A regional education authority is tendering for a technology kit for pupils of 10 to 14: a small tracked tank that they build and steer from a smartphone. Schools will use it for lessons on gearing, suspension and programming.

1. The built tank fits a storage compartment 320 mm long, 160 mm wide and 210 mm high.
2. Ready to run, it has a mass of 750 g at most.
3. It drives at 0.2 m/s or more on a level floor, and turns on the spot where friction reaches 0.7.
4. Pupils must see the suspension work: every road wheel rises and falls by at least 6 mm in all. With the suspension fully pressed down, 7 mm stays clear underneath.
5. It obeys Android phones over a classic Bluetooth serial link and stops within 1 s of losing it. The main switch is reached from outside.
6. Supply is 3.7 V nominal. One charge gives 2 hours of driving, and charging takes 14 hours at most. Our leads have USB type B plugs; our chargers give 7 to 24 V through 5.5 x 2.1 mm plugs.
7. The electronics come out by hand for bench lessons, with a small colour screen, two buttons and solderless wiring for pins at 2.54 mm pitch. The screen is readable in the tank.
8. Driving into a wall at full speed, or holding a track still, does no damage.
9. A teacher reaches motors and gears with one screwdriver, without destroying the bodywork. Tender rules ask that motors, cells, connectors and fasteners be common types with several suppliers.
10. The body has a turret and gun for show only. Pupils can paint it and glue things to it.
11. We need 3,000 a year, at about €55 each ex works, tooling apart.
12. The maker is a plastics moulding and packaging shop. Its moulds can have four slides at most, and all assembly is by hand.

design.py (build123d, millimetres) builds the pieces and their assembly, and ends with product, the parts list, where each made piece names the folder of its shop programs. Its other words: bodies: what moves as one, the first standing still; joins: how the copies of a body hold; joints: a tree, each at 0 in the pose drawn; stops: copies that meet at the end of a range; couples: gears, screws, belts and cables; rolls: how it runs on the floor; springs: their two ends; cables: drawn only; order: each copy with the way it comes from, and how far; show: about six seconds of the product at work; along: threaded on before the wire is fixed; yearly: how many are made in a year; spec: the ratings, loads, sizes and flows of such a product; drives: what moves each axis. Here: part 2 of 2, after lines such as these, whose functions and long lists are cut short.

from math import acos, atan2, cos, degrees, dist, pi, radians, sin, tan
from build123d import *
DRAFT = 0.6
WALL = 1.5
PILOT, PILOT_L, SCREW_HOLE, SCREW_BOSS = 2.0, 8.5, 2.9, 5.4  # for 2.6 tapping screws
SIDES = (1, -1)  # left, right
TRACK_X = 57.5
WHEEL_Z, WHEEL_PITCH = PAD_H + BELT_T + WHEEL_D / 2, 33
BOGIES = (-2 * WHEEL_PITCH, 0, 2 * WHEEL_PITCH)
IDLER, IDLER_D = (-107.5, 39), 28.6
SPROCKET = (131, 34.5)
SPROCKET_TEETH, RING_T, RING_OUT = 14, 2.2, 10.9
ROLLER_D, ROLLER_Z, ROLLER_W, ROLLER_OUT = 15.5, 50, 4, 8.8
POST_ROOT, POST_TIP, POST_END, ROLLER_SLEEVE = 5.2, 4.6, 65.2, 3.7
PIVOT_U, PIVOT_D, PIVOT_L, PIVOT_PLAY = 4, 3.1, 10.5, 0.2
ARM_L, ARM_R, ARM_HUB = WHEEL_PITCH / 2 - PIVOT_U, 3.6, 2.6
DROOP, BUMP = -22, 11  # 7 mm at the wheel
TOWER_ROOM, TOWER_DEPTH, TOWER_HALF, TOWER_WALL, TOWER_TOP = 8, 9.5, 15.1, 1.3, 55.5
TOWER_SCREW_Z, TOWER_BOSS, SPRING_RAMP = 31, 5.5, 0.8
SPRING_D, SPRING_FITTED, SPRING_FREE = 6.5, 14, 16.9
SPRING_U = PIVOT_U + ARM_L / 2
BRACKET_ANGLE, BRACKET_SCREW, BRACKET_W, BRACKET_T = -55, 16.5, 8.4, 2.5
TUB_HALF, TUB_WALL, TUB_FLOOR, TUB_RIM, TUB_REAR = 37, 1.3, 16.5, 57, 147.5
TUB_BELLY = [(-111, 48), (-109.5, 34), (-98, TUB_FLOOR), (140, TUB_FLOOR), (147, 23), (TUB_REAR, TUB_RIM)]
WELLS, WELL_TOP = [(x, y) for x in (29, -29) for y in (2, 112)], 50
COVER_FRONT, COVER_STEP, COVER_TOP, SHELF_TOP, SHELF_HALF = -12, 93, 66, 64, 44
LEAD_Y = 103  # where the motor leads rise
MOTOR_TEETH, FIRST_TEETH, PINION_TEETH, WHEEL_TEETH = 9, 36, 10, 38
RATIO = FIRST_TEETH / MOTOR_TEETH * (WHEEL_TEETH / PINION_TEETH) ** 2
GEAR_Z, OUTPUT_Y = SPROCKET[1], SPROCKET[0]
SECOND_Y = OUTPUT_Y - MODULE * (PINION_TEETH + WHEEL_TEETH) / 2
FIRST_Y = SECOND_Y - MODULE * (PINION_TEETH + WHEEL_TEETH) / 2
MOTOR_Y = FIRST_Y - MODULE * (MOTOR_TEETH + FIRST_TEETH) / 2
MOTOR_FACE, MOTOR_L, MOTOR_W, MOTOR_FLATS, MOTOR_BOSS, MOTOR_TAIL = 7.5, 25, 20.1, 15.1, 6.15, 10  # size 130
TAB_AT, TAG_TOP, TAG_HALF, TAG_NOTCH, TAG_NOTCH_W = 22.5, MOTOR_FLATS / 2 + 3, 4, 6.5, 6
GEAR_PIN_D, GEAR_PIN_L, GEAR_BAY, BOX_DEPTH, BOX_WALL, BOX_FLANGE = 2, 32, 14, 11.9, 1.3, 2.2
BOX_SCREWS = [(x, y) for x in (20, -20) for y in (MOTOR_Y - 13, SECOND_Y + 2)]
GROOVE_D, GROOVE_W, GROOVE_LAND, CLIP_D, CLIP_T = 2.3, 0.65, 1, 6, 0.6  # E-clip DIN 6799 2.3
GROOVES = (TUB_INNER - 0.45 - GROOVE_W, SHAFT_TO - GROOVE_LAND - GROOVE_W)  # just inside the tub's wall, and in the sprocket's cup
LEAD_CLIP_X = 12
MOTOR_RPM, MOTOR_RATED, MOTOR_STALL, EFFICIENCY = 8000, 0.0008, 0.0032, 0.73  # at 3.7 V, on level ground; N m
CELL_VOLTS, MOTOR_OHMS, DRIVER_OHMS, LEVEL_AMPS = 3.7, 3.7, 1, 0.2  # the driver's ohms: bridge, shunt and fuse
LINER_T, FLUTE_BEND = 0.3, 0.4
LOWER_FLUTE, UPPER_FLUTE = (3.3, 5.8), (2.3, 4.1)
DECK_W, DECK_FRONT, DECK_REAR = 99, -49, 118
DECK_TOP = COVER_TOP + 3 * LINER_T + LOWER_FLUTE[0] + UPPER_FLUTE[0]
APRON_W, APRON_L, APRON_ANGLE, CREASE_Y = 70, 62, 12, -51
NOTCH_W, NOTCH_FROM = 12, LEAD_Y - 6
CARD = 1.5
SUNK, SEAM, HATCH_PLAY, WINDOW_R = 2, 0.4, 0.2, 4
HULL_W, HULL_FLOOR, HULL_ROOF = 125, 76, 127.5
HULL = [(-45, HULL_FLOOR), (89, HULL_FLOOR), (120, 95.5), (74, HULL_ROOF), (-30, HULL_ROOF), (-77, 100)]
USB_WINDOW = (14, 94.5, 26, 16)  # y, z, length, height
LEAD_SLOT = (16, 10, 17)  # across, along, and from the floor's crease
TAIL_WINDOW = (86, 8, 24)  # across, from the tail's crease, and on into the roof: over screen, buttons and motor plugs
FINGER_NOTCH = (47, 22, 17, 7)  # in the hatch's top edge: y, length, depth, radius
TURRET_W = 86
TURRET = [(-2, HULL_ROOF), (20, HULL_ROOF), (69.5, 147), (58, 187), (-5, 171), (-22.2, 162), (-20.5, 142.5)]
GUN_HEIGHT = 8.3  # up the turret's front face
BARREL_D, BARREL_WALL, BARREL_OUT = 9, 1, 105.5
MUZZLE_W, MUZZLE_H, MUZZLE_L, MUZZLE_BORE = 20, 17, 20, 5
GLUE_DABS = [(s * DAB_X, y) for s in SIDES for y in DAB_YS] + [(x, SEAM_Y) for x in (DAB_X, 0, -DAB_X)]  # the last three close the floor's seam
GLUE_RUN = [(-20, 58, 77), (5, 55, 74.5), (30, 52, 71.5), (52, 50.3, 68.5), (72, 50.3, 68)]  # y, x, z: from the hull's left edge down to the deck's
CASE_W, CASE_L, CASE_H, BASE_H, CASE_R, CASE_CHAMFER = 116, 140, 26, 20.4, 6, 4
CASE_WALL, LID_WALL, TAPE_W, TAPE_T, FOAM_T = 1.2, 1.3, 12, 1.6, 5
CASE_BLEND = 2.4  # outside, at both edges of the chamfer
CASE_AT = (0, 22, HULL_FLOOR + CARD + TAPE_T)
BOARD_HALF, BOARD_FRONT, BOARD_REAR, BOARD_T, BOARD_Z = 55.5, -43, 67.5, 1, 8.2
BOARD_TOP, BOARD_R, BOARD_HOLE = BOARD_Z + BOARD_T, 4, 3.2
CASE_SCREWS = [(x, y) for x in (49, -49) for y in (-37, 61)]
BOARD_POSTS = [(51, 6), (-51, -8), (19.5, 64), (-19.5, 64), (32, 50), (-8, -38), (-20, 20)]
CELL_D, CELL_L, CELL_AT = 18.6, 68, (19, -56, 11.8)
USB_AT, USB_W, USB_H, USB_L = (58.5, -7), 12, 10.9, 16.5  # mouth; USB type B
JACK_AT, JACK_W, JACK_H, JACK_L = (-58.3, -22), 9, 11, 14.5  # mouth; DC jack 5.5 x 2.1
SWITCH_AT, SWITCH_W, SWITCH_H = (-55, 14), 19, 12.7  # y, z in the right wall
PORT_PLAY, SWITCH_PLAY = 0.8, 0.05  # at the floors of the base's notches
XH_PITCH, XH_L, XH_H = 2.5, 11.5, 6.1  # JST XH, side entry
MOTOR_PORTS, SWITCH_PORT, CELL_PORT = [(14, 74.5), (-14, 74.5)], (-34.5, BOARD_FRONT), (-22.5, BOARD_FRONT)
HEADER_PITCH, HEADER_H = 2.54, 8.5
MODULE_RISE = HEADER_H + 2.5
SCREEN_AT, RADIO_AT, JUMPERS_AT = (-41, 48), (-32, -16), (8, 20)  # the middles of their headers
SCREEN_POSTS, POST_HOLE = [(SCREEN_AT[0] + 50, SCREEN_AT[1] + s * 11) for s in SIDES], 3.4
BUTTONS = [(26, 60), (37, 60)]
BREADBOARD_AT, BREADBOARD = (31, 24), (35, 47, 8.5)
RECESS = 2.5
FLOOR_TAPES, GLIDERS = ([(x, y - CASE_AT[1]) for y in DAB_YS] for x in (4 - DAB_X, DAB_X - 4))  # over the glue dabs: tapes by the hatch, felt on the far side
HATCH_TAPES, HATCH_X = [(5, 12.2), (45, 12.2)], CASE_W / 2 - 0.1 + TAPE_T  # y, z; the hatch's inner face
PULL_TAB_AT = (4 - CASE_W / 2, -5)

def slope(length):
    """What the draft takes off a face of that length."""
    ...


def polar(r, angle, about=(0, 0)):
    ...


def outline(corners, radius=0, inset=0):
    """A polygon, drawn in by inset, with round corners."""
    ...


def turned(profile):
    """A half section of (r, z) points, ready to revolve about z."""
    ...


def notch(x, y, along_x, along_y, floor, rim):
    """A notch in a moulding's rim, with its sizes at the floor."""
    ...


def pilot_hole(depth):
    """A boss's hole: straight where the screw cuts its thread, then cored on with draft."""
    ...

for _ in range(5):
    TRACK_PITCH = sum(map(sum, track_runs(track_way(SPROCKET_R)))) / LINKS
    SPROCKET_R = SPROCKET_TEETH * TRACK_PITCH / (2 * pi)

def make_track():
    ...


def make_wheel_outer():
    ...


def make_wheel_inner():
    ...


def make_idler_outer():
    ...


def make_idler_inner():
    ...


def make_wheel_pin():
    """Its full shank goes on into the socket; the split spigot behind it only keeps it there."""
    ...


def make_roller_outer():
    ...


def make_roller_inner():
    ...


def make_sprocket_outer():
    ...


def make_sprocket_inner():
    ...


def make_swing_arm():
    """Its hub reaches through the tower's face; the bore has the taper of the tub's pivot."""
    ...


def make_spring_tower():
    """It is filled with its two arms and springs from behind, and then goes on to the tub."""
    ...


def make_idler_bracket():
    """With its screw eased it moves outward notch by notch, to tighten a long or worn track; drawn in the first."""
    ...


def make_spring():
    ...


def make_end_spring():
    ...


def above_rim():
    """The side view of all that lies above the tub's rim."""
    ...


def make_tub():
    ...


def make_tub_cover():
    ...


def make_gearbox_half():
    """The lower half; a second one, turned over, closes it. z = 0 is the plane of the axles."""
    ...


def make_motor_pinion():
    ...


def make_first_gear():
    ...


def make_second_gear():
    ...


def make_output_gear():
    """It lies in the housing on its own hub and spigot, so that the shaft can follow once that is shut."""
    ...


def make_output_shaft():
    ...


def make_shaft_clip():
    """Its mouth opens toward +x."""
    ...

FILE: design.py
def make_lead_clip():
    """It grips a motor's two leads, so that no pull reaches the tags."""
    with BuildPart() as clip:
        Box(10, 10, 1, align=(Align.CENTER, Align.CENTER, Align.MIN))
        with BuildSketch(Plane.YZ):
            Polygon((1.6, 1), (2.6, 1), (2.6, 3.4), (-2.6, 3.4), (-2.6, 2.2), (-1.6, 1.8), (-1.6, 2.4), (1.6, 2.4), align=None)
        extrude(amount=3, both=True)
    return clip.part


def make_gear_pin():
    with BuildPart() as pin:
        Cylinder(GEAR_PIN_D / 2, GEAR_PIN_L, align=(Align.CENTER, Align.CENTER, Align.MIN))
        chamfer(pin.edges().filter_by(GeomType.CIRCLE), 0.2)
    return pin.part


def make_motor():
    """Size 130; the shaft points along +z from the front face, and the tags stand on the end cap's flat side, along +y."""
    boss, tail = MOTOR_BOSS / 2, MOTOR_TAIL / 2
    with BuildPart() as motor:
        with BuildSketch():
            Circle(MOTOR_W / 2)
            Rectangle(MOTOR_W, MOTOR_FLATS, mode=Mode.INTERSECT)
        extrude(amount=-MOTOR_L)
        revolve(turned([(0, 1.6), (boss, 1.6), (boss, -MOTOR_L), (tail, -MOTOR_L), (tail, -MOTOR_L - 2), (0, -MOTOR_L - 2)]), Axis.Z)
        with Locations((0, MOTOR_FLATS / 2, -TAB_AT)):
            Box(2 * TAG_HALF + 2, 2, 4.4)
        with Locations(*[(s * TAG_HALF, TAG_TOP - 1.5, -TAB_AT) for s in SIDES]):
            Box(0.4, 3, 2)
        Cylinder(1.03, 2 * MOTOR_L, mode=Mode.SUBTRACT)
    return motor.part


def make_motor_rotor():
    with BuildPart() as rotor:
        with BuildSketch(Plane.XY.offset(0.1 - MOTOR_L)):
            Circle(1)
        extrude(amount=MOTOR_L + MOTOR_FACE - 0.8)
    return rotor.part


def make_motor_capacitor():
    """It lies between the motor's tags."""
    with BuildPart() as capacitor:
        with Locations((0, TAG_TOP - 0.7, -TAB_AT)):
            Cylinder(0.3, 2 * TAG_HALF - 0.4, rotation=(0, 90, 0))
            Cylinder(1.1, 3.4, rotation=(0, 90, 0))
    return capacitor.part


# ---------------------------------------------------------------- deck

def flute_channels(flute, bottom):
    """The hollows of one wall of the board, whose lower liner ends at bottom; they point up and down in turn."""
    (height, pitch), count = flute, int(DECK_W / flute[1]) + 1
    half, apex = pitch / 2 - LINER_T, height - LINER_T
    with BuildSketch() as channel:
        Polygon((-half, -height / 2), (half, -height / 2), (0, apex - height / 2 + FLUTE_BEND / 3), align=None)
        fillet(channel.vertices().sort_by(Axis.Y)[-1], FLUTE_BEND)
    with BuildSketch() as channels:
        with Locations(*[Location((k * pitch / 2, bottom + height / 2), 180 * (k % 2)) for k in range(-count, count + 1)]):
            add(channel.sketch)
    return channels.sketch


def make_deck():
    """One blank of double-wall board, whose flutes run on through the crease. This is the origin; the apron hangs down from it toward -y."""
    rear, mitre = DECK_REAR - CREASE_Y, Plane(Location((0, 0, 0), (APRON_ANGLE / 2 - 90, 0, 0)))
    walls = [flute_channels(LOWER_FLUTE, LINER_T), flute_channels(UPPER_FLUTE, 2 * LINER_T + LOWER_FLUTE[0])]
    with BuildSketch(Plane.XZ) as board:
        Rectangle(DECK_W, DECK_TOP - COVER_TOP, align=(Align.CENTER, Align.MIN))
        add(walls, mode=Mode.SUBTRACT)
    with BuildPart() as apron:
        extrude(Rot(APRON_ANGLE, 0, 0) * board.sketch, amount=APRON_L, both=True)
        split(bisect_by=mitre, keep=Keep.BOTTOM)
    with BuildPart() as deck:
        extrude(board.sketch, amount=rear, both=True)
        split(bisect_by=mitre)
        add(apron.part)
        with BuildSketch():
            with Locations(*[(s * (APRON_W + DECK_W) / 2, DECK_FRONT - CREASE_Y) for s in SIDES]):
                Rectangle(DECK_W, 2 * APRON_L, align=(Align.CENTER, Align.MAX))
            with Locations((0, NOTCH_FROM - CREASE_Y)):
                Rectangle(NOTCH_W, rear, align=(Align.CENTER, Align.MIN))
        extrude(amount=APRON_L, both=True, mode=Mode.SUBTRACT)
    return deck.part


# ---------------------------------------------------------------- hull, turret and gun

def on_face(a, b, along):
    """A plane on the wrap's outer face from corner a toward b; its z points outward."""
    way = (Vector(0, *b) - Vector(0, *a)).normalized()
    return Plane(Vector(0, *a) + way * along, x_dir=(1, 0, 0), z_dir=(0, way.Z, -way.Y))


GUN = on_face(TURRET[-2], TURRET[-1], dist(*TURRET[-2:]) - GUN_HEIGHT)
# The barrel runs on to the turret's back wall, which takes a knock on the muzzle
BACK_FOOT, BACK_TOP = (GUN.to_local_coords(Vector(0, *corner)) for corner in TURRET[2:4])
BARREL_BEVEL = degrees(atan2(BACK_TOP.Z - BACK_FOOT.Z, BACK_TOP.Y - BACK_FOOT.Y))
BARREL_IN = BACK_FOOT.Y * tan(radians(BARREL_BEVEL)) - BACK_FOOT.Z - CARD / cos(radians(BARREL_BEVEL))


def wrap(profile, width):
    """A card strip creased round the profile; its ends meet in the middle of the bottom face."""
    with BuildPart() as strip:
        extrude(Plane.YZ * (outline(profile, 2 * CARD) - outline(profile, CARD, CARD)), amount=width / 2, both=True)
        with Locations(on_face(*profile[:2], dist(*profile[:2]) / 2)):
            Box(width, SEAM, 2 * CARD, mode=Mode.SUBTRACT)
    return strip.part


def make_hull_wrap():
    with BuildPart() as hull:
        add(wrap(HULL, HULL_W))
        with BuildSketch(on_face(*HULL[1:3], LEAD_SLOT[2])):
            SlotOverall(*LEAD_SLOT[:2])
        extrude(amount=-CARD, mode=Mode.SUBTRACT)
        across, start, end = TAIL_WINDOW
        for face, first, last in ((HULL[2:4], start, dist(*HULL[2:4]) + 2 * WINDOW_R), (HULL[3:5], -2 * WINDOW_R, end)):  # one window over the roof's crease
            with BuildSketch(on_face(*face, (first + last) / 2)):
                RectangleRounded(across, last - first, WINDOW_R)
            extrude(amount=-2 * CARD, mode=Mode.SUBTRACT)
    return hull.part


def make_turret_wrap():
    with BuildPart() as turret:
        add(wrap(TURRET, TURRET_W))
        with BuildSketch(GUN):
            Circle(BARREL_D / 2 + 0.05)
        extrude(amount=-CARD, mode=Mode.SUBTRACT)
    return turret.part


# The right plate is a hatch, with a finger notch and windows for the power switch and the charging jack; it fits closely and props the roof
SERVICE_WINDOWS = [(CASE_AT[1] + SWITCH_AT[0], CASE_AT[2] + SWITCH_AT[1], 25, 18), (CASE_AT[1] + JACK_AT[1], CASE_AT[2] + BOARD_TOP + 6.5, 13, 13)]


def side_plate(profile, windows=(), play=0):
    with BuildPart() as plate:
        with BuildSketch():
            add(outline(profile, CARD, CARD + play))
            for y, z, length, height in windows:
                with Locations((y, z)):
                    Rectangle(length, height, mode=Mode.SUBTRACT)
        extrude(amount=CARD)
    return plate.part


def make_hull_side_left():
    return side_plate(HULL, [USB_WINDOW])


def make_hull_side_right():
    (y, length, depth, radius), plate = FINGER_NOTCH, side_plate(HULL, SERVICE_WINDOWS, HATCH_PLAY)
    with BuildPart() as hatch:
        add(plate)
        with BuildSketch():
            with Locations((y, HULL_ROOF - CARD - HATCH_PLAY)):
                RectangleRounded(length, 2 * depth, radius)
        extrude(amount=CARD, mode=Mode.SUBTRACT)
    return hatch.part


def make_turret_side():
    return side_plate(TURRET)


def glue_bead(profile):
    """The fillet of hot glue between a sunk plate, at z = 0, and the wrap's edge; alike on both sides of its middle plane."""
    with BuildPart() as bead:
        extrude(outline(profile, CARD, CARD) - outline(profile, CARD, CARD + 2.2), amount=SUNK)
        ends = bead.faces().filter_by(Axis.Z)
        chamfer([edge for end in ends for edge in end.inner_wires()[0].edges()], 0.3 * SUNK)
    return bead.part


def make_glue_dab():
    with BuildPart() as dab:
        Cylinder(6, HULL_FLOOR - DECK_TOP, align=(Align.CENTER, Align.CENTER, Align.MIN))
        chamfer(dab.edges().filter_by(GeomType.CIRCLE), 0.9)
    return dab.part


def make_deck_glue():
    """A run of hot glue; it lies against the hull's floor and the deck's edge."""
    with BuildPart() as run:
        for y, x, z in GLUE_RUN:
            with BuildSketch(Plane.XZ.offset(-y)):
                with Locations((x, z)):
                    Circle(2.2)
        loft()
        split(bisect_by=Plane.XY.offset(HULL_FLOOR), keep=Keep.BOTTOM)
        split(bisect_by=Plane.YZ.offset(DECK_W / 2))
    return run.part


def make_glue_collar():
    with BuildPart() as collar:
        revolve(turned([(BARREL_D / 2, 0), (BARREL_D / 2 + 2, 0), (BARREL_D / 2 + 1.6, 1.2), (BARREL_D / 2 + 0.4, 2.6), (BARREL_D / 2, 2.6)]), Axis.Z)
    return collar.part


def make_apron_glue():
    """A run of hot glue under the apron; it stands on the tub's front rim."""
    (y, z), apron = TUB_BELLY[0], Location((0, CREASE_Y, COVER_TOP), (APRON_ANGLE, 0, 0))
    with BuildPart() as run:
        with BuildSketch(Plane.XY.offset(z - 1)):
            with Locations((0, y + 2.6)):
                SlotOverall(11, 4.6)
        with BuildSketch(Plane.XY.offset(z + 8)):
            with Locations((0, y + 4.6)):
                SlotOverall(22, 8)
        loft()
        extrude(above_rim(), amount=TUB_HALF, both=True, mode=Mode.INTERSECT)
        split(bisect_by=Plane(apron), keep=Keep.BOTTOM)
    return run.part


def make_barrel():
    with BuildPart() as barrel:
        with BuildSketch(Plane.XY.offset(-BARREL_IN - BARREL_D)):
            Circle(BARREL_D / 2)
            Circle(BARREL_D / 2 - BARREL_WALL, mode=Mode.SUBTRACT)
        extrude(amount=BARREL_D + BARREL_IN + BARREL_OUT)
        split(bisect_by=Plane(Location((0, 0, -BARREL_IN), (BARREL_BEVEL, 0, 0))))
    return barrel.part


def make_muzzle():
    """z = 0 is its open back."""
    room, r = MUZZLE_L - WALL, BARREL_D / 2
    with BuildPart() as muzzle:
        with BuildSketch():
            RectangleRounded(MUZZLE_W, MUZZLE_H, 1.2)
        extrude(amount=MUZZLE_L, taper=DRAFT)
        fillet(muzzle.faces().sort_by(Axis.Z)[-1].edges(), 0.6)
        with BuildSketch():  # cored from behind, round a socket for the barrel
            RectangleRounded(MUZZLE_W - 2.6, MUZZLE_H - 2.6, 0.6)
        extrude(amount=room, taper=DRAFT, mode=Mode.SUBTRACT)
        revolve(turned([(r + 0.4, 10), (r + 1.2, 10), (r + 1.3, room), (r + 0.02, room), (r + 0.11, 10.5)]), Axis.Z)
        Cylinder(MUZZLE_BORE / 2, 2 * MUZZLE_L, mode=Mode.SUBTRACT)
    return muzzle.part


# ---------------------------------------------------------------- controller

def case_plan(z, inset):
    with BuildSketch(Plane.XY.offset(z)) as plan:
        RectangleRounded(CASE_W - 2 * inset, CASE_L - 2 * inset, CASE_R - inset)
    return plan.sketch


def case_tray(inset=0):
    """The base's outer body, drawn in by inset."""
    knee, lean = CASE_CHAMFER + 0.4 * inset, slope(BASE_H - CASE_CHAMFER) + inset
    with BuildPart() as tray:
        loft([case_plan(inset, lean + knee - inset), case_plan(knee, lean), case_plan(BASE_H, inset)], ruled=True)
        fillet(tray.edges().filter_by(Plane.XY).filter_by_position(Axis.Z, 0, BASE_H / 2), CASE_BLEND - inset)
    return tray.part


def case_cap(inset=0):
    """The lid's outer body, drawn in by inset."""
    with BuildPart() as cap:
        extrude(case_plan(BASE_H, inset), amount=CASE_H - BASE_H - inset, taper=2)
        fillet(cap.faces().sort_by(Axis.Z)[-1].edges(), 2 - inset)
    return cap.part


def xh_width(ways):
    return (ways - 1) * XH_PITCH + 4.9


# Notches in the base's walls: x, y, size along x, size along y, floor
CASE_PORTS = [(CASE_W / 2, USB_AT[1], 8, USB_W + PORT_PLAY, BOARD_TOP - 0.3), (-CASE_W / 2, JACK_AT[1], 8, JACK_W + PORT_PLAY, BOARD_TOP - 0.3),
              (-CASE_W / 2, SWITCH_AT[0], 8, SWITCH_W + SWITCH_PLAY, SWITCH_AT[1] - SWITCH_H / 2),
              *[(x, CASE_L / 2, xh_width(2) + PORT_PLAY, 8, BOARD_TOP - 0.3) for x, _ in MOTOR_PORTS]]
CELL_RIBS = [CELL_AT[0] + s * 22 for s in SIDES]


def make_controller_base():
    (x, y, z), ports = CELL_AT, [notch(*port, BASE_H) for port in CASE_PORTS]
    with BuildPart() as base:
        add(case_tray())
        add(case_tray(CASE_WALL), mode=Mode.SUBTRACT)
        add(ports, mode=Mode.SUBTRACT)
        with BuildSketch(Plane.XY.offset(CASE_WALL)):  # the cell's cradle
            with Locations(*[(rib, y + 0.8) for rib in CELL_RIBS]):
                Rectangle(WALL, CELL_D + 0.8)
        extrude(amount=z - CASE_WALL - 4, taper=DRAFT)
        with Locations(CELL_AT):
            Cylinder(CELL_D / 2, CELL_L, rotation=(0, 90, 0), mode=Mode.SUBTRACT)
        with BuildSketch(Plane.XY.offset(CASE_WALL - 0.1)):
            with Locations(*[(x + s * (CELL_L / 2 + 1.4), y) for s in SIDES]):
                Rectangle(WALL, 10)
        extrude(amount=6, taper=DRAFT)
        with BuildSketch(Plane.XY.offset(CASE_WALL)):  # posts under the board, where plugs and fingers push
            with Locations(*BOARD_POSTS):
                Circle(1.2)
        extrude(amount=BOARD_Z - CASE_WALL, taper=1)
        with BuildSketch(Plane.XY.offset(CASE_WALL)):  # two posts rise through the board and carry the screen's far end
            with Locations(*SCREEN_POSTS):
                Circle(POST_HOLE / 2 - 0.1)
        extrude(amount=BOARD_TOP + MODULE_RISE - CASE_WALL, taper=DRAFT)
        with Locations(*CASE_SCREWS):
            Cone(4.2, 4, BOARD_Z, align=(Align.CENTER, Align.CENTER, Align.MIN))
            Cone(2.9, 2.7, BOARD_Z - CASE_WALL, align=(Align.CENTER, Align.CENTER, Align.MIN), mode=Mode.SUBTRACT)
            Cylinder(SCREW_HOLE / 2, 2 * BOARD_Z, mode=Mode.SUBTRACT)
        add(case_tray(), mode=Mode.INTERSECT)  # bosses and ribs end at the rounded skin
    return base.part


def make_controller_lid():
    under, (long_x, long_y, _) = CASE_H - LID_WALL, BREADBOARD
    hole = pilot_hole(under - BOARD_TOP - 0.5)
    with BuildPart() as lid:
        add(case_cap())
        add(case_cap(LID_WALL), mode=Mode.SUBTRACT)
        for grow, start, mode in ((LID_WALL + 0.4, under, Mode.ADD), (0.4, CASE_H, Mode.SUBTRACT)):  # the breadboard's recess
            with BuildSketch(Plane.XY.offset(start)):
                with Locations(BREADBOARD_AT):
                    RectangleRounded(long_x + 2 * grow, long_y + 2 * grow, grow + 0.2)
            extrude(amount=-RECESS, taper=2, mode=mode)
        with BuildSketch(Plane.XY.offset(CASE_H)):
            with Locations((SCREEN_AT[0] + 26, SCREEN_AT[1])):
                RectangleRounded(37, 30, 1)
            with Locations(*BUTTONS):
                Circle(2.1)
            with Locations(JUMPERS_AT):  # jumper wires reach the breadboard's header here
                RectangleRounded(HEADER_PITCH + 1.5, 8 * HEADER_PITCH + 1.5, 0.5)
            with Locations((8, -16)):  # vents
                with GridLocations(4, 0, 6, 1):
                    SlotOverall(18, 1.6, rotation=90)
        extrude(amount=-LID_WALL, mode=Mode.SUBTRACT)
        for start, end, length, thick, inset in ((under, BASE_H, 4.2, WALL, 2.7), (BASE_H, BASE_H - 2, 3, 1.35, 3)):  # ribs end in pegs that find the base's walls
            with BuildSketch(Plane.XY.offset(start)):
                with GridLocations(CASE_W - 22, CASE_L - 2 * inset, 2, 2):
                    Rectangle(thick, length)
                with Locations(*[(s * (CASE_W / 2 - inset), 44) for s in SIDES]):
                    Rectangle(length, thick)
            extrude(amount=end - start, taper=DRAFT)
        with Locations(*[(x, y, BOARD_TOP) for x, y in CASE_SCREWS]):
            Cone(SCREW_BOSS / 2 - 0.1, SCREW_BOSS / 2 + 0.1, under - BOARD_TOP, align=(Align.CENTER, Align.CENTER, Align.MIN))
            add(hole, mode=Mode.SUBTRACT)
    return lid.part


def make_main_board():
    with BuildPart() as board:
        with BuildSketch():
            with Locations((0, (BOARD_FRONT + BOARD_REAR) / 2)):
                RectangleRounded(2 * BOARD_HALF, BOARD_REAR - BOARD_FRONT, BOARD_R)
            with Locations(*CASE_SCREWS):
                Circle(BOARD_HOLE / 2, mode=Mode.SUBTRACT)
            with Locations(*SCREEN_POSTS):
                Circle(POST_HOLE / 2, mode=Mode.SUBTRACT)
        extrude(amount=BOARD_T)
    return board.part


# Sockets stand on z = 0 with the middle of their mouth over the origin, and open toward +y.
BEHIND = (Align.CENTER, Align.MAX, Align.MIN)


def make_usb_socket():
    with BuildPart() as socket:
        Box(USB_W, USB_L, USB_H, align=BEHIND)
        with BuildSketch(Plane.XZ):  # USB type B: mouth 8.45 x 7.78 with two clipped corners, round a tongue
            with Locations((0, USB_H / 2)):
                mouth = Rectangle(8.45, 7.78)
            chamfer(mouth.vertices().group_by(Axis.Y)[-1], 1.4)
            with Locations((0, USB_H / 2)):
                Rectangle(5.6, 3.2, mode=Mode.SUBTRACT)
        extrude(amount=9, mode=Mode.SUBTRACT)
    return socket.part


def make_dc_jack():
    with BuildPart() as jack:
        Box(JACK_W, JACK_L, JACK_H, align=BEHIND)
        with BuildSketch(Plane.XZ):
            with Locations((0, 6.5)):
                Circle(3.15)
                Circle(1, mode=Mode.SUBTRACT)
        extrude(amount=9.5, mode=Mode.SUBTRACT)
    return jack.part


def xh_section(ways, grip=0):
    """A plug's section, with its two keys; the plug is wider than its socket by grip."""
    with BuildSketch(Plane.XZ) as section:
        with Locations((0, 0.8)):
            Rectangle(xh_width(ways) - 1.6 + grip, 4.1, align=(Align.CENTER, Align.MIN))
            with GridLocations(ways * XH_PITCH - 1, 0, 2, 1):
                Rectangle(0.8, 4.7, align=(Align.CENTER, Align.MIN))
    return section.sketch


def make_xh_socket(ways):
    with BuildPart() as socket:
        Box(xh_width(ways), XH_L, XH_H, align=BEHIND)
        extrude(xh_section(ways), amount=5.5, mode=Mode.SUBTRACT)
    return socket.part


PLUG_OUT, PLUG_Z = 2.2, 2.8


def make_xh_plug(ways):
    with BuildPart() as plug:
        extrude(xh_section(ways, 0.05), amount=5.5)
        with Locations((0, PLUG_OUT, 0.8)):
            Box(xh_width(ways), PLUG_OUT, 4.7, align=BEHIND)
    return plug.part


def header_pins(ways, square=0.64):
    with BuildSketch() as pins:
        with GridLocations(0, HEADER_PITCH, 1, ways):
            Rectangle(square, square)
    return pins.sketch


def make_header(ways):
    with BuildPart() as header:
        Box(HEADER_PITCH, ways * HEADER_PITCH, HEADER_H, align=(Align.CENTER, Align.CENTER, Align.MIN))
        extrude(Plane.XY.offset(HEADER_H) * header_pins(ways, 0.6), amount=-6, mode=Mode.SUBTRACT)  # the contacts grip the pins
    return header.part


def module(ways, length, width, top):
    """A small board that plugs into a header and lies along +x from it; top: its main part's middle and sizes."""
    with BuildPart() as unit:
        extrude(Plane.XY.offset(HEADER_H) * header_pins(ways), amount=-6)
        with Locations((0, 0, HEADER_H)):
            Box(HEADER_PITCH, ways * HEADER_PITCH, MODULE_RISE - HEADER_H, align=(Align.CENTER, Align.CENTER, Align.MIN))
        with Locations((-2, 0, MODULE_RISE)):
            Box(length, width, 1.6, align=(Align.MIN, Align.CENTER, Align.MIN))
        with Locations((top[0], 0, MODULE_RISE + 1.6)):
            Box(*top[1:], align=(Align.CENTER, Align.CENTER, Align.MIN))
    return unit.part


def make_screen():
    return module(8, 56, 35, (26, 46, 34, 2.6))


def make_radio():
    return module(6, 37, 16, (20.5, 27, 13, 2.4))


def make_button():
    with BuildPart() as button:
        Box(6, 6, 3.6, align=(Align.CENTER, Align.CENTER, Align.MIN))
        Cone(1.75, 1.5, 19, align=(Align.CENTER, Align.CENTER, Align.MIN))
    return button.part


def make_power_switch():
    """A snap-in rocker; the panel's face is z = 0."""
    barb = -CASE_WALL - 0.25
    with BuildPart() as switch:
        Box(SWITCH_W, SWITCH_H, 11, align=(Align.CENTER, Align.CENTER, Align.MAX))
        Box(SWITCH_W + 2, SWITCH_H + 2.3, 2, align=(Align.CENTER, Align.CENTER, Align.MIN))
        with BuildSketch(Plane.XZ):
            Polygon((-8.3, 2), (8.3, 2), (8.3, 5), (0, 3), (-8.3, 2.6), align=None)
            for s in SIDES:
                Polygon((s * SWITCH_W / 2, barb), (s * (SWITCH_W / 2 + 0.7), barb), (s * SWITCH_W / 2, -7), (s * 9, -7), (s * 9, barb), align=None)
        extrude(amount=5, both=True)
        with Locations(*[(s * 3.5, 0, -14) for s in SIDES]):
            Box(0.8, 4.8, 6)
    return switch.part


def make_cell():
    with BuildPart() as cell:
        Cylinder(CELL_D / 2, CELL_L)
        chamfer(cell.edges().filter_by(GeomType.CIRCLE), 0.5)
    return cell.part


def make_breadboard():
    with BuildPart() as breadboard:
        Box(*BREADBOARD, align=(Align.CENTER, Align.CENTER, Align.MIN))
        with BuildSketch(Plane.XY.offset(BREADBOARD[2])):
            Rectangle(2.4, BREADBOARD[1] - 4)
            with GridLocations(7 * HEADER_PITCH, HEADER_PITCH, 2, 17):  # each row of five holes is one slot
                Rectangle(4 * HEADER_PITCH + 1, 1)
        extrude(amount=-2, mode=Mode.SUBTRACT)
    return breadboard.part


def make_tape():
    with BuildPart() as tape:
        Box(TAPE_W, TAPE_W, TAPE_T, align=(Align.CENTER, Align.CENTER, Align.MAX))
    return tape.part


def make_glider():
    with BuildPart() as glider:
        Cylinder(TAPE_W / 2, TAPE_T, align=(Align.CENTER, Align.CENTER, Align.MAX))
    return glider.part


def make_pull_tab():
    """Stuck to the lid, with its free end folded back over it."""
    with BuildPart() as tab:
        with BuildSketch(Plane.XZ):
            SlotCenterPoint((20, 3), (3, 3), 6)
            SlotCenterPoint((20, 3), (3, 3), 5, mode=Mode.SUBTRACT)
            Polygon((18, 0), (40, 0), (40, 6), (34, 6), (34, 3), (18, 3), align=None, mode=Mode.SUBTRACT)
        extrude(amount=8, both=True)
    return tab.part


def make_cell_pad():
    """Drawn free; the cell squeezes it by 28%."""
    with BuildPart() as pad:
        Box(40, 16, FOAM_T, align=(Align.CENTER, Align.CENTER, Align.MAX))
    return pad.part


def make_screw(d, length, head, height, washer=0):
    """A cross-head tapping screw; the origin is under its head."""
    with BuildPart() as screw:
        revolve(turned([(0, -length), (0.1 * d, -length), (d / 2, 0.8 * d - length), (d / 2, 0), (head / 2, 0), (head / 2, 0.58 * height),
                        (head / 3, height), (0, height)]), Axis.Z)
        if washer:
            Cylinder(washer / 2, 0.5, align=(Align.CENTER, Align.CENTER, Align.MIN))
        with BuildSketch(Plane.XY.offset(height)):
            Rectangle(0.55 * head, 0.13 * head)
            Rectangle(0.13 * head, 0.55 * head)
        extrude(amount=-0.5 * height, mode=Mode.SUBTRACT)
    return screw.part


# ---------------------------------------------------------------- places

def outboard(side, x, y, z, turn=0):
    """A frame on the left (1) or right (-1): its z points outward and its y up; turn is about its z."""
    return Plane((side * x, y, z), x_dir=(0, side, 0), z_dir=(side, 0, 0)).location * Rot(0, 0, turn)


def upright(x):
    """For flat pieces that are drawn in (y, z) and grow toward +x."""
    return Plane.YZ.offset(x).location


def motor_at(side):
    """The motors stand on edge, with their tags to the front."""
    return Plane((side * MOTOR_FACE, MOTOR_Y, GEAR_Z), x_dir=(0, 0, -side), z_dir=(-side, 0, 0)).location


def on_board(at, turn=0):
    return Pos(*CASE_AT) * Location((*at, BOARD_TOP), turn)


ARMS = [(s, y, way) for s in SIDES for y in BOGIES for way in (-1, 1)]  # side, bogie, leading or trailing
AXLES = [(s, y + way * WHEEL_PITCH / 2, WHEEL_Z) for s, y, way in ARMS]
SEATS = [(s * (TUB_HALF + TOWER_ROOM / 2), y + way * SPRING_U, WHEEL_Z + ARM_R) for s, y, way in ARMS]
END_SEATS = [seat for seat in SEATS if abs(seat[1]) > BOGIES[-1]]
MIDDLE_SEATS = [seat for seat in SEATS if seat not in END_SEATS]
TOWERS = [(s, y) for s in SIDES for y in BOGIES]
FLIP = Rot(0, 180, 0)

if __name__ == "__main__":
    track, wheel_outer, wheel_inner, wheel_pin = make_track(), make_wheel_outer(), make_wheel_inner(), make_wheel_pin()
    roller_outer, roller_inner, sprocket_outer, sprocket_inner = make_roller_outer(), make_roller_inner(), make_sprocket_outer(), make_sprocket_inner()
    arm, spring, tower, bracket = make_swing_arm(), make_spring(), make_spring_tower(), make_idler_bracket()
    idler_outer, idler_inner, end_spring, shaft_clip, lead_clip = make_idler_outer(), make_idler_inner(), make_end_spring(), make_shaft_clip(), make_lead_clip()
    box_half, motor, rotor, capacitor, gear_pin = make_gearbox_half(), make_motor(), make_motor_rotor(), make_motor_capacitor(), make_gear_pin()
    pinion, first, second, output, shaft = make_motor_pinion(), make_first_gear(), make_second_gear(), make_output_gear(), make_output_shaft()
    turret_side, dab, apron_glue, turret_bead = make_turret_side(), make_glue_dab(), make_apron_glue(), glue_bead(TURRET)
    socket, plug, button, tape, glider, long_header = make_xh_socket(2), make_xh_plug(2), make_button(), make_tape(), make_glider(), make_header(8)
    long_screw, short_screw, roller_screw = make_screw(2.6, 10, 4.9, 2.16), make_screw(2.6, 8, 4.9, 2.16), make_screw(2, 6, 3.8, 1.8, washer=6)
    case, two_way_ports = Pos(*CASE_AT), [*[on_board(at) for at in MOTOR_PORTS], on_board(SWITCH_PORT, 180)]
    assembly = Compound(children=[
        Location() * make_tub(),  # Tub-1
        Location() * make_tub_cover(),  # Tub cover-1
        *[Pos(0, 0, GEAR_Z) * turn * box_half for turn in (Location(), FLIP)],  # Gearbox half
        *[motor_at(s) * motor for s in SIDES],  # Motor
        *[motor_at(s) * rotor for s in SIDES],  # Motor rotor
        *[motor_at(s) * capacitor for s in SIDES],  # Motor capacitor

        *[outboard(s, 0, MOTOR_Y, GEAR_Z, 90 + 90 * s) * pinion for s in SIDES],  # Motor pinion
        *[outboard(s, 0, FIRST_Y, GEAR_Z) * first for s in SIDES],  # First gear
        *[outboard(s, 0, SECOND_Y, GEAR_Z) * second for s in SIDES],  # Second gear
        *[outboard(s, 0, *SPROCKET) * output for s in SIDES],  # Output gear
        *[outboard(1, -GEAR_PIN_L / 2, y, GEAR_Z) * gear_pin for y in (FIRST_Y, SECOND_Y)],  # Gear pin
        *[outboard(s, 0, *SPROCKET) * shaft for s in SIDES],  # Output shaft
        *[outboard(s, x + (GROOVE_W - CLIP_T) / 2, *SPROCKET, -90) * shaft_clip for s in SIDES for x in GROOVES],  # Shaft clip
        *[Pos(s * LEAD_CLIP_X, MOTOR_Y, GEAR_Z + BOX_DEPTH) * lead_clip for s in SIDES],  # Lead clip
        *[outboard(s, TRACK_X, *SPROCKET) * sprocket_inner for s in SIDES],  # Sprocket inner
        *[outboard(s, TRACK_X, *SPROCKET) * sprocket_outer for s in SIDES],  # Sprocket outer
        *[outboard(s, TUB_HALF, y + way * PIVOT_U, WHEEL_Z, 90 - 90 * s * way) * arm for s, y, way in ARMS],  # Swing arm
        *[Pos(*seat) * spring for seat in MIDDLE_SEATS],  # Spring
        *[Pos(*seat) * end_spring for seat in END_SEATS],  # End spring
        *[outboard(s, TUB_HALF, y, 0) * tower for s, y in TOWERS],  # Spring tower
        *[outboard(s, TUB_HALF, *IDLER, 90 + s * (BRACKET_ANGLE - 90)) * bracket for s in SIDES],  # Idler bracket
        *[outboard(s, TRACK_X, y, z) * wheel_outer for s, y, z in AXLES],  # Wheel outer
        *[outboard(s, TRACK_X, y, z) * FLIP * wheel_inner for s, y, z in AXLES],  # Wheel inner
        *[outboard(s, TRACK_X, *IDLER) * idler_outer for s in SIDES],  # Idler outer
        *[outboard(s, TRACK_X, *IDLER) * FLIP * idler_inner for s in SIDES],  # Idler inner
        *[outboard(s, TRACK_X, y, z) * wheel_pin for s, y, z in AXLES + [(s, *IDLER) for s in SIDES]],  # Wheel pin
        *[outboard(s, TRACK_X, y, ROLLER_Z) * roller_outer for s, y in TOWERS],  # Roller outer
        *[outboard(s, TRACK_X, y, ROLLER_Z) * FLIP * roller_inner for s, y in TOWERS],  # Roller inner
        *[upright(s * TRACK_X) * track for s in SIDES],  # Track
        *[outboard(s, POST_END, y, ROLLER_Z) * roller_screw for s, y in TOWERS],  # Roller screw
        *[outboard(s, TUB_HALF + TOWER_BOSS + WALL, y, TOWER_SCREW_Z) * short_screw for s, y in TOWERS],  # Tower screw
        *[outboard(s, TUB_HALF + TOWER_BOSS + WALL, *polar(BRACKET_SCREW, BRACKET_ANGLE, IDLER)) * short_screw for s in SIDES],  # Tower screw
        *[Pos(x, y, GEAR_Z + BOX_FLANGE) * long_screw for x, y in BOX_SCREWS],  # Screw
        *[Pos(x, y, WELL_TOP - WALL) * FLIP * long_screw for x, y in WELLS],  # Screw
        *[case * Pos(x, y, BOARD_Z - CASE_WALL) * FLIP * long_screw for x, y in CASE_SCREWS],  # Screw
        Pos(0, CREASE_Y, COVER_TOP) * make_deck(),  # Deck-1
        *[Pos(x, 0, 0) * apron_glue for x in (1, 24)],  # Apron glue
        *[Pos(x, y, DECK_TOP) * dab for x, y in GLUE_DABS],  # Glue dab
        Location() * make_deck_glue(),  # Deck glue-1
        Location() * make_hull_wrap(),  # Hull wrap-1
        upright(HULL_W / 2 - SUNK - CARD) * make_hull_side_left(),  # Hull side left-1
        upright(-HATCH_X - CARD) * make_hull_side_right(),  # Hull side right-1
        upright(HULL_W / 2 - SUNK) * glue_bead(HULL),  # Hull glue bead-1
        Location() * make_turret_wrap(),  # Turret wrap-1
        *[upright(x) * turret_side for x in (TURRET_W / 2 - SUNK - CARD, SUNK - TURRET_W / 2)],  # Turret side
        *[upright(x) * turret_bead for x in (TURRET_W / 2 - SUNK, -TURRET_W / 2)],  # Turret glue bead
        GUN.location * make_barrel(),  # Barrel-1
        GUN.location * make_glue_collar(),  # Glue collar-1
        GUN.location * Pos(0, 0, BARREL_OUT + WALL - MUZZLE_L) * make_muzzle(),  # Muzzle-1
        *[case * Pos(*at) * tape for at in FLOOR_TAPES],  # Tape
        *[case * outboard(-1, HATCH_X, *at) * tape for at in HATCH_TAPES],  # Tape
        *[case * Pos(*at) * glider for at in GLIDERS],  # Glider
        case * Pos(*PULL_TAB_AT, CASE_H) * make_pull_tab(),  # Pull tab-1
        case * make_controller_base(),  # Controller base-1
        case * make_controller_lid(),  # Controller lid-1
        case * Pos(0, 0, BOARD_Z) * make_main_board(),  # Main board-1
        case * Location(CELL_AT, (0, 90, 0)) * make_cell(),  # Cell-1
        case * Pos(*CELL_AT[:2], CASE_H - LID_WALL) * make_cell_pad(),  # Cell pad-1
        case * outboard(-1, CASE_W / 2, *SWITCH_AT) * make_power_switch(),  # Power switch-1
        case * Pos(*BREADBOARD_AT, CASE_H - RECESS) * make_breadboard(),  # Breadboard-1
        on_board(USB_AT, -90) * make_usb_socket(),  # USB socket-1
        on_board(JACK_AT, 90) * make_dc_jack(),  # DC jack-1
        *[place * socket for place in two_way_ports],  # Socket
        *[place * plug for place in two_way_ports],  # Plug
        on_board(CELL_PORT, 180) * make_xh_socket(3),  # Cell socket-1
        on_board(CELL_PORT, 180) * make_xh_plug(3),  # Cell plug-1
        on_board(JUMPERS_AT) * long_header,  # Breadboard header-1
        on_board(SCREEN_AT) * long_header,  # Screen header-1
        on_board(SCREEN_AT) * make_screen(),  # Screen-1
        on_board(RADIO_AT) * make_header(6),  # Radio header-1
        on_board(RADIO_AT) * make_radio(),  # Radio-1
        *[on_board(at) * button for at in BUTTONS],  # Button
    ])


# ---------------------------------------------------------------- product

def copies(name, *numbers):
    return [f"{name}-{n}" for n in numbers]


def run(name, first, count):
    return copies(name, *range(first, first + count))


def made(material, finish, *names):
    return {name: {"folder": name.lower().replace(" ", "_"), "material": material, "finish": finish} for name in names}


def bought(name, what, finish, grams, **more):
    return {name: {"bought": what, "finish": finish, "grams": grams, **more}}


def put(pieces, way, travel):
    return {"put": pieces, "from": list(way), "travel": travel}


TAN, WHITE, BLACK, KRAFT, GLUE = "#c8a850 plastic", "#eceee8 plastic", "#17191b plastic", "#ad9255 card", "#cfd6c0 plastic"
MOTOR = "DC motor size 130 with short knurled shaft 2 x 6.8, 3 to 7 V, 9000 rpm free and 1 A stalled at 3.7 V"
HOT_GLUE = "hot-melt glue"
UP, DOWN, ACROSS = (0, 0, 1), (0, 0, -1), [1, 0, 0]
NAMES = {1: "left", -1: "right"}
ON_BOARD = ["USB socket-1", "DC jack-1", *run("Socket", 1, 3), "Cell socket-1", "Screen header-1", "Radio header-1", "Breadboard header-1", *run("Button", 1, 2)]

bodies, joints, couples, stops, springs, drives, joins, side_steps = {"frame": []}, [], [], [], [], [], [], []


def hinge(name, pieces, at, on="frame", axis=ACROSS, **more):
    bodies[name] = pieces
    joints.append({"name": name, "type": "hinge", "on": on, "moves": name, "at": list(at), "axis": axis, **more})


def spring_on(seat):
    return f"End spring-{END_SEATS.index(seat) + 1}" if seat in END_SEATS else f"Spring-{MIDDLE_SEATS.index(seat) + 1}"


def halves(piece, number, out):
    """A wheel's halves are cemented on the bench, and dry before it goes on."""
    return {"group": f"{piece.lower()} {number}", "steps": [{"put": [f"{piece} inner-{number}"]}, put([f"{piece} outer-{number}"], out, 30)]}


for n, s in enumerate(SIDES, 1):
    side, out, inward, belt, clips = NAMES[s], (s, 0, 0), (-s, 0, 0), f"Track-{n}", run("Shaft clip", 2 * n - 1, 2)
    keyed = [f"{piece}-{n}" for piece in ("Output gear", "Output shaft", "Sprocket inner", "Sprocket outer")]  # on the hexagon, which two clips hold
    hinge(f"{side} track", keyed + clips, (s * TRACK_X, *SPROCKET))
    hinge(f"{side} second gear", [f"Second gear-{n}"], (s * MOTOR_FACE, SECOND_Y, GEAR_Z))
    hinge(f"{side} first gear", [f"First gear-{n}"], (s * MOTOR_FACE, FIRST_Y, GEAR_Z))
    hinge(f"{side} rotor", [f"Motor rotor-{n}", f"Motor pinion-{n}"], (s * MOTOR_FACE, MOTOR_Y, GEAR_Z))
    for follower, driver, ratio, pair in (("second gear", "track", WHEEL_TEETH / PINION_TEETH, ("Second gear", "Output gear")),
                                          ("first gear", "second gear", WHEEL_TEETH / PINION_TEETH, ("First gear", "Second gear")),
                                          ("rotor", "first gear", FIRST_TEETH / MOTOR_TEETH, ("Motor pinion", "First gear"))):
        couples.append({"follows": f"{side} {follower}", "drive": f"{side} {driver}", "ratio": -ratio, "between": [f"{piece}-{n}" for piece in pair]})
    drives.append({"joint": f"{side} track", "by": [f"Motor-{n}", f"Motor rotor-{n}"], "rated": round(MOTOR_RATED * RATIO * EFFICIENCY, 3),
                   "peak": round(MOTOR_STALL * RATIO * EFFICIENCY * MOTOR_OHMS / (MOTOR_OHMS + DRIVER_OHMS), 3),
                   "speed": round(6 * MOTOR_RPM / RATIO * (1 - LEVEL_AMPS * DRIVER_OHMS / CELL_VOLTS))})
    joins += [[f"Motor pinion-{n}", f"Motor rotor-{n}", "press"], [f"Motor capacitor-{n}", f"Motor-{n}", "solder"],
              [f"Lead clip-{n}", "Gearbox half-2", "glue"], *[[clip, f"Output shaft-{n}", "snap"] for clip in clips]]
    arms, towers = range(6 * n - 5, 6 * n + 1), range(3 * n - 2, 3 * n + 1)
    for place, k in enumerate(arms, 1):
        (_, middle, way), seat, arm_name, name = ARMS[k - 1], SEATS[k - 1], f"{side} arm {place}", f"{side} wheel {place}"
        hinge(arm_name, [f"Swing arm-{k}", f"Wheel pin-{k}"], (seat[0], middle + way * PIVOT_U, WHEEL_Z), axis=[way, 0, 0], range=[DROOP, BUMP], lifted=True)
        stops += [{"joint": arm_name, "at": at, "between": [f"Swing arm-{k}", f"Spring tower-{(k + 1) // 2}"]} for at in (DROOP, BUMP)]
        springs.append({"copy": spring_on(seat), "from": [arm_name, list(seat)], "to": ["frame", [*seat[:2], seat[2] + SPRING_FITTED]]})
        hinge(name, [f"Wheel outer-{k}", f"Wheel inner-{k}"], (s * TRACK_X, *AXLES[k - 1][1:]), on=arm_name)
        driver, rim = (f"{side} wheel {place + 1}", f"Wheel inner-{k + 1}") if k in arms[:-1] else (f"{side} track", f"Sprocket inner-{n}")
        couples.append({"follows": name, "drive": driver, "between": [f"Wheel outer-{k}", rim], "belt": belt})
        joins += [[f"Wheel inner-{k}", f"Wheel outer-{k}", "glue"], [f"Wheel pin-{k}", f"Swing arm-{k}", "snap"]]
    hinge(f"{side} idler", [f"Idler outer-{n}", f"Idler inner-{n}"], (s * TRACK_X, *IDLER))
    couples.append({"follows": f"{side} idler", "drive": f"{side} track", "between": [f"Idler outer-{n}", f"Sprocket outer-{n}"], "belt": belt})
    joins += [[f"Idler inner-{n}", f"Idler outer-{n}", "glue"], [f"Wheel pin-{12 + n}", f"Idler bracket-{n}", "snap"]]
    for place, (k, driver, rim) in enumerate(zip(towers, ("wheel 1", "idler", "track"), (f"Wheel inner-{arms[0]}", f"Idler inner-{n}", f"Sprocket outer-{n}")), 1):
        hinge(f"{side} roller {place}", [f"Roller outer-{k}", f"Roller inner-{k}"], (s * TRACK_X, TOWERS[k - 1][1], ROLLER_Z))
        couples.append({"follows": f"{side} roller {place}", "drive": f"{side} {driver}", "between": [f"Roller outer-{k}", rim], "belt": belt})
        joins.append([f"Roller inner-{k}", f"Roller outer-{k}", "glue"])
    side_steps += [  # the outer clip goes on the bare shaft, as its head; the inner one goes on from above, in the open tub
        {"group": f"{side} axle", "steps": [{"put": [f"Output shaft-{n}"]}, put(clips[1:], UP, 10), put([f"Sprocket outer-{n}"], inward, 70), put([f"Sprocket inner-{n}"], inward, 70)]},
        put([f"@{side} axle"], out, 70), put(clips[:1], UP, 30)]
    for k in towers:  # filled on the bench; the springs then hold the arms against the sill
        side_steps += [{"group": f"tower {k}", "steps": [{"put": [f"Spring tower-{k}"]}, put(run("Swing arm", 2 * k - 1, 2), inward, 20),
                                                         put([spring_on(seat) for seat in SEATS[2 * k - 2:2 * k]], inward, 20)]}, put([f"@tower {k}"], out, 70)]
    side_steps += [put([f"Idler bracket-{n}"], out, 70), put(copies("Tower screw", *towers, 6 + n), out, 70)]
    for piece, k, axle in [*[("Wheel", k, f"Wheel pin-{k}") for k in arms], ("Idler", n, f"Wheel pin-{12 + n}")]:  # a wheel is carried on by its pin
        wheel = halves(piece, k, out)
        wheel["steps"].append(put([axle], out, 40))
        side_steps += [wheel, put([f"@{wheel['group']}"], out, 70)]
    for k in towers:
        side_steps += [halves("Roller", k, out), put([f"@roller {k}"], out, 70), put([f"Roller screw-{k}"], out, 70)]
    side_steps.append({"put": [belt], "in_place": "wound"})  # the closed loop is stretched over the wheels

joins += [
    ["Deck-1", "Tub cover-1", "glue"],
    *[[glue, "Deck-1", "glue"] for glue in run("Apron glue", 1, 2)],  # not to the tub: the body lifts off with the cover, after four screws
    *[[glue, piece, "glue"] for glue in [*run("Glue dab", 1, len(GLUE_DABS)), "Deck glue-1"] for piece in ("Deck-1", "Hull wrap-1")],
    *[pair for plate, bead, shell in (("Hull side left-1", "Hull glue bead-1", "Hull wrap-1"),
                                      ("Turret side-1", "Turret glue bead-1", "Turret wrap-1"), ("Turret side-2", "Turret glue bead-2", "Turret wrap-1"))
      for pair in ([plate, shell, "glue"], [bead, plate, "glue"], [bead, shell, "glue"])],
    ["Turret wrap-1", "Hull wrap-1", "glue"], ["Barrel-1", "Turret wrap-1", "glue"], ["Muzzle-1", "Barrel-1", "glue"],
    ["Glue collar-1", "Barrel-1", "glue"], ["Glue collar-1", "Turret wrap-1", "glue"],
    # only the tapes' backs are glued: hooks and loops pull apart at about 6 N a pad, so that hatch and controller come out by hand
    *[[tape, piece, "glue"] for tape in run("Tape", 1, 2) for piece in ("Controller base-1", "Hull wrap-1")],
    *[[tape, piece, "glue"] for tape in run("Tape", 3, 2) for piece in ("Controller base-1", "Hull side right-1")],
    *[[glider, "Controller base-1", "glue"] for glider in run("Glider", 1, 2)], ["Pull tab-1", "Controller lid-1", "glue"],
    *[[part, "Main board-1", "solder"] for part in ON_BOARD],
    # plugs and modules are held by their spring contacts and pull out by hand
    *[[f"Plug-{k}", f"Socket-{k}", "press"] for k in (1, 2, 3)], ["Cell plug-1", "Cell socket-1", "press"],
    ["Screen-1", "Screen header-1", "press"], ["Radio-1", "Radio header-1", "press"],
    ["Breadboard-1", "Controller lid-1", "glue"], ["Cell pad-1", "Controller lid-1", "glue"],
]


def lead(colour, *points):
    """A 24 AWG wire through (place, direction) pairs."""
    return {"d": 1.3, "finish": f"{colour} plastic", "through": [["frame", list(at), list(way)] for at, way in points]}


def in_case(x, y, z):
    return CASE_AT[0] + x, CASE_AT[1] + y, CASE_AT[2] + z


def motor_lead(side, pole):
    """From a motor's tag through its clip and a slack loop, then up through cover, deck and hull to its plug. The left loop reaches under the apron."""
    port, riser, high, low = MOTOR_PORTS[side < 0], side * 2.2 + pole * 0.9, TUB_RIM - 3.5 + pole * 0.8, GEAR_Z + BOX_DEPTH + 1.7
    tag, inward, forward = (side * (MOTOR_FACE + TAB_AT), MOTOR_Y - TAG_TOP, GEAR_Z + pole * TAG_HALF), (-side, 0, 0), (0, -1, 0)
    relief = [((tag[0] - side * pole, tag[1] - 5 + pole, GEAR_Z + 10), UP), ((tag[0] - side * 7, MOTOR_Y - 4 + 1.5 * pole, low + 2.5), (-side, 1, -0.2)),
              *[((side * (LEAD_CLIP_X + end), MOTOR_Y + 0.75 * pole, low), inward) for end in (3.5, -3.5)],
              ((side * (3 - 0.75 * pole), MOTOR_Y - 6.5, low), forward)]
    long_loop = [((18 + pole, 55, high), forward), ((20 + pole, -60, high - 2), (0.2, -1, 0)), ((30, -73 - pole, high + 2), (1, 0, 0.4)),
                 ((37, -61, high + 6.5), (0, 1, 0.25)), ((37, -38, high + 9), (0, 1, 0)), ((30, -26, high + 5), (-1, 0.5, -0.5)), ((10 + pole, -14, high), (-0.4, 1, 0))]
    short_loop = [((pole - 18, 58, high - 2), forward), ((-10, 48 + pole, high), (1, 0, 0)), ((riser, 58, high), (0, 1, 0))]
    return lead("red" if pole > 0 else "black", (tag, forward), *relief, *(long_loop if side > 0 else short_loop), ((riser, 90, high), (0, 1, 0)),
                ((riser, LEAD_Y, SHELF_TOP - 2), UP), ((riser, LEAD_Y, HULL_FLOOR + 10), UP),
                ((port[0] / 2 + pole, LEAD_Y + 4, HULL_FLOOR + 19 + pole), (side, 0.3, 0)),
                (in_case(port[0] + pole * XH_PITCH / 2, port[1] + PLUG_OUT, BOARD_TOP + PLUG_Z), forward))


def to_plug(colour, start, way, port, pin):
    return lead(colour, (in_case(*start), way), (in_case(port[0] + pin * XH_PITCH, port[1] - PLUG_OUT, BOARD_TOP + PLUG_Z), (0, 1, 0)))


# Supply and wiring
#   Cell, 3.0 to 4.2 V, 2.6 Ah: three leads (plus, minus, thermistor) to BT1, then fuse F1 (2 A, resettable), J2 and the power switch's two leads.
#   Switched rail, 3.7 V, 1.8 A with both motors stalled: the DRV8833 driver and both logic rails. The switch cuts both drives.
#   The program parks the tank at 3.4 V of cell, so that a start of both motors leaves this rail 3.0 V at least.
#   5 V rail, 0.04 A, from an MT3608 step-up converter that holds it down to 2 V in: the radio.
#   3.3 V rail, 0.08 A of 0.6: ATmega2560V, USB bridge, screen and the breadboard's header; they work down to 2.7 V.
#   Charging, 5 V, 0.3 A, to the TP4056: from the USB socket, or from the DC jack (7 to 24 V) through a fuse, a diode and an AP63205 step-down converter.
#   A USBLC6-2 TVS array at the USB socket guards both data lines and the bus supply.
#   Left motor: bridge A, fuse F2, J3, two leads. Right motor: bridge B, fuse F3, J4, two leads. No brakes, encoders or fans.
#   A motor takes 0.3 A in a spin and 0.8 A stalled. Its shunt limits it to 1 A and is read by the processor; its resettable fuse holds 0.35 A and opens by 0.75 A.
cables = [
    *[motor_lead(s, pole) for s in SIDES for pole in (1, -1)],
    *[to_plug(colour, (CELL_AT[0] - CELL_L / 2, CELL_AT[1] - 2 * pin, CELL_AT[2]), (-1, 0, 0), CELL_PORT, pin) for colour, pin in (("red", -1), ("black", 0), ("white", 1))],
    *[to_plug("red", (17 - CASE_W / 2, SWITCH_AT[0] - 7 * pin, SWITCH_AT[1]), (1, 0, 0), SWITCH_PORT, pin) for pin in (0.5, -0.5)],
]

product = {
    "name": "Smartphone-controlled tracked tank",
    "yearly": 3000,  # as a school kit
    "pieces": {
        **made("ABS", BLACK, "Tub", "Tub cover"),
        **made("ABS", "grey plastic", "Gearbox half"),
        **made("ABS", TAN, "Wheel outer", "Wheel inner", "Idler outer", "Idler inner", "Roller outer", "Roller inner", "Sprocket outer"),
        **made("acetal (POM)", TAN, "Sprocket inner"),
        **made("ABS", WHITE, "Spring tower", "Barrel", "Muzzle"),
        **made("ABS", "#2c3a40 plastic", "Controller base", "Controller lid"),
        **made("acetal (POM)", WHITE, "Wheel pin", "Swing arm", "Idler bracket", "Motor pinion", "Second gear"),
        **made("PA6", "#e6d27a plastic", "First gear", "Output gear"),
        **made("stainless steel 303", "steel", "Output shaft"),
        **made("spring steel", "steel", "Spring", "End spring"),
        **made("rubber NR", "#26292d rubber", "Track"),
        **made("card", KRAFT, "Hull wrap", "Hull side left", "Hull side right", "Turret wrap", "Turret side"),
        **made("FR4", "green plastic", "Main board"),
        **bought("Deck", "double-wall corrugated board, 6.5 mm, 850 g/m2, cut to size and creased by its mill", KRAFT, 17.5, material="card"),
        **bought("Motor", MOTOR, "steel", 16), **bought("Motor rotor", MOTOR, "steel", 0.8),
        **bought("Motor capacitor", "ceramic capacitor 100 nF 50 V, axial", "#d9a03a plastic", 0.1),
        "Gear pin": {"bought": f"ISO2338 {GEAR_PIN_D}x{GEAR_PIN_L}"},
        "Shaft clip": {"bought": f"DIN6799 {GROOVE_D}"},
        **bought("Lead clip", "self-adhesive cable clip 10 x 10", "white plastic", 0.2),
        "Screw": {"bought": "TAPPING 2.6x10"}, "Tower screw": {"bought": "TAPPING 2.6x8"},
        **bought("Roller screw", "washer-head tapping screw 2 x 6, nickel plated", "chrome", 0.3, threads=[{"male": True, "d": 2, "pitch": -0.9, "from": [0, 0, 0], "to": [0, 0, -6]}]),
        **bought("Hull glue bead", HOT_GLUE, GLUE, 1.1), **bought("Turret glue bead", HOT_GLUE, GLUE, 0.7), **bought("Glue dab", HOT_GLUE, GLUE, 0.35),
        **bought("Glue collar", HOT_GLUE, GLUE, 0.1), **bought("Apron glue", HOT_GLUE, "#7d8c96 plastic", 0.5), **bought("Deck glue", HOT_GLUE, GLUE, 1),
        **bought("Tape", "self-adhesive hook-and-loop tape, low profile, 12 x 12", "black plastic", 0.1),
        **bought("Glider", "self-adhesive felt pad, 12 round", "dark grey plastic", 0.05, material="felt"),
        **bought("Pull tab", "self-adhesive fabric pull tab, 16 wide", "red plastic", 0.3, material="fabric"),
        **bought("Cell pad", "self-adhesive foam strip 16 x 5", "dark grey plastic", 0.2, material="foam"),
        **bought("Cell", "18650 lithium-ion cell 3.7 V 2600 mAh with protection, thermistor and leads", "blue plastic", 48),
        **bought("Power switch", "snap-in rocker switch KCD1, 6 A", "black plastic", 3.5),
        **bought("Breadboard", "self-adhesive breadboard, 170 points", "white plastic", 13),
        **bought("USB socket", "USB type B socket, right angle", "steel", 3.3),
        **bought("DC jack", "DC jack 5.5 x 2.1, right angle", "black plastic", 1.4),
        **bought("Socket", "JST XH socket S2B-XH-A, 3 A", "white plastic", 0.3), **bought("Plug", "JST XH plug XHP-2", "white plastic", 0.2),
        **bought("Cell socket", "JST XH socket S3B-XH-A, 3 A", "white plastic", 0.4), **bought("Cell plug", "JST XH plug XHP-3", "white plastic", 0.3),
        **bought("Screen header", "pin socket 1 x 8, 2.54", "black plastic", 0.7), **bought("Radio header", "pin socket 1 x 6, 2.54", "black plastic", 0.5),
        **bought("Breadboard header", "pin socket 1 x 8, 2.54", "black plastic", 0.7),
        **bought("Screen", "1.8 inch TFT display module ST7735, 3.3 V 50 mA", "#20242c plastic", 13),
        **bought("Radio", "Bluetooth serial module HC-05, 3.6 to 6 V, 40 mA", "blue plastic", 3.5),
        **bought("Button", "tactile button 6 x 6 x 19", "black plastic", 0.5),
    },
    "bodies": bodies, "joints": joints, "couples": couples, "stops": stops, "springs": springs, "joins": joins, "drives": drives, "cables": cables,
    "rolls": {"along": [0, -1, 0], "wheels": [["left wheel 1", "Wheel outer-1"], ["right wheel 1", "Wheel outer-7"]]},
    "order": [
        {"put": ["Tub-1"]},
        put(["Gearbox half-1"], UP, 50),
        *[{"group": f"{NAMES[s]} motor", "steps": [
            {"put": [f"Motor-{n}", f"Motor rotor-{n}"]}, put([f"Motor pinion-{n}"], (-s, 0, 0), 15), put([f"Motor capacitor-{n}"], (0, -1, 0), 10)]} for n, s in enumerate(SIDES, 1)],
        *[put([gear], UP, 50) for gear in run("Output gear", 1, 2)],  # each gear lies in its seats, and the next rolls into mesh with it as it is lowered
        *[step for k, gear in ((2, "Second gear"), (1, "First gear")) for step in (
            {"group": f"pin {k}", "steps": [{"put": [f"Gear pin-{k}"]}, *[put([f"{gear}-{n}"], (s, 0, 0), 40) for n, s in enumerate(SIDES, 1)]]}, put([f"@pin {k}"], UP, 50))],
        *[put([f"@{NAMES[s]} motor"], UP, 50) for s in SIDES],
        put(["Gearbox half-2"], UP, 50), put(run("Screw", 1, 4), UP, 50), put(run("Lead clip", 1, 2), UP, 20),
        *side_steps,
        put(["Tub cover-1"], UP, 30), put(run("Screw", 5, 4), DOWN, 50),
        {"group": "deck", "steps": [{"put": ["Deck-1"]}, put(run("Apron glue", 1, 2), DOWN, 20)]},
        put(["@deck"], UP, 30),
        {"group": "board", "steps": [{"put": ["Main board-1"]}, put(ON_BOARD, UP, 25), put(["Screen-1", "Radio-1"], UP, 20)]},
        {"group": "lid", "steps": [{"put": ["Controller lid-1"]}, put(["Cell pad-1"], DOWN, 15), put(["Breadboard-1", "Pull tab-1"], UP, 15)]},
        {"group": "controller", "steps": [
            {"put": ["Controller base-1"]}, put(["Power switch-1"], UP, 25), put(["@board"], UP, 30),
            put(["Plug-3", "Cell plug-1"], (0, -1, 0), 7), put(["Cell-1"], UP, 30), put(["@lid"], UP, 30),
            put(run("Screw", 9, 4), DOWN, 20), put([*run("Tape", 1, 2), *run("Glider", 1, 2)], DOWN, 10), put(run("Tape", 3, 2), (-1, 0, 0), 10)]},
        put(run("Glue dab", 1, len(GLUE_DABS)), UP, 10),
        {"group": "hull", "steps": [
            {"put": ["Hull wrap-1"]}, put(["Hull side left-1"], (1, 0, 0), 20), put(["Hull glue bead-1"], (1, 0, 0), 10)]},
        put(["@hull"], UP, 30), put(["Deck glue-1"], (1, 0, 0), 20),
        {"put": ["@controller"], "path": [[0, 0, 2], [-135, 0, 0]]},
        {"put": run("Plug", 1, 2), "path": [[0, 6.5, 0], [0, 0, 45]]},
        put(["Hull side right-1"], (-1, 0, 0), 20),
        {"group": "turret", "steps": [
            {"put": ["Turret wrap-1"]}, *[put([f"{piece}-{n}"], (s, 0, 0), 20) for n, s in enumerate(SIDES, 1) for piece in ("Turret side", "Turret glue bead")],
            put(["Barrel-1"], GUN.z_dir, 100), put(["Glue collar-1"], GUN.z_dir, 120), put(["Muzzle-1"], GUN.z_dir, 30)]},
        put(["@turret"], UP, 30),
    ],
    "show": [
        {"move": {"roll": 2 * SPROCKET_TEETH * TRACK_PITCH, "left track": 720, "right track": 720}, "seconds": 2},
        {"move": {f"{side} arm {k}": BUMP for side in NAMES.values() for k in (2, 4, 6)}, "seconds": 0.5},
        {"move": {f"{side} arm {k}": 0 for side in NAMES.values() for k in (2, 4, 6)}, "seconds": 0.5},
        {"move": {"left track": 1080, "right track": 360}, "seconds": 1.5},
        {"move": {"roll": 0, "left track": 360, "right track": -360}, "seconds": 2},
    ],
    "spec": {"grams": 580, "volts": CELL_VOLTS},
}
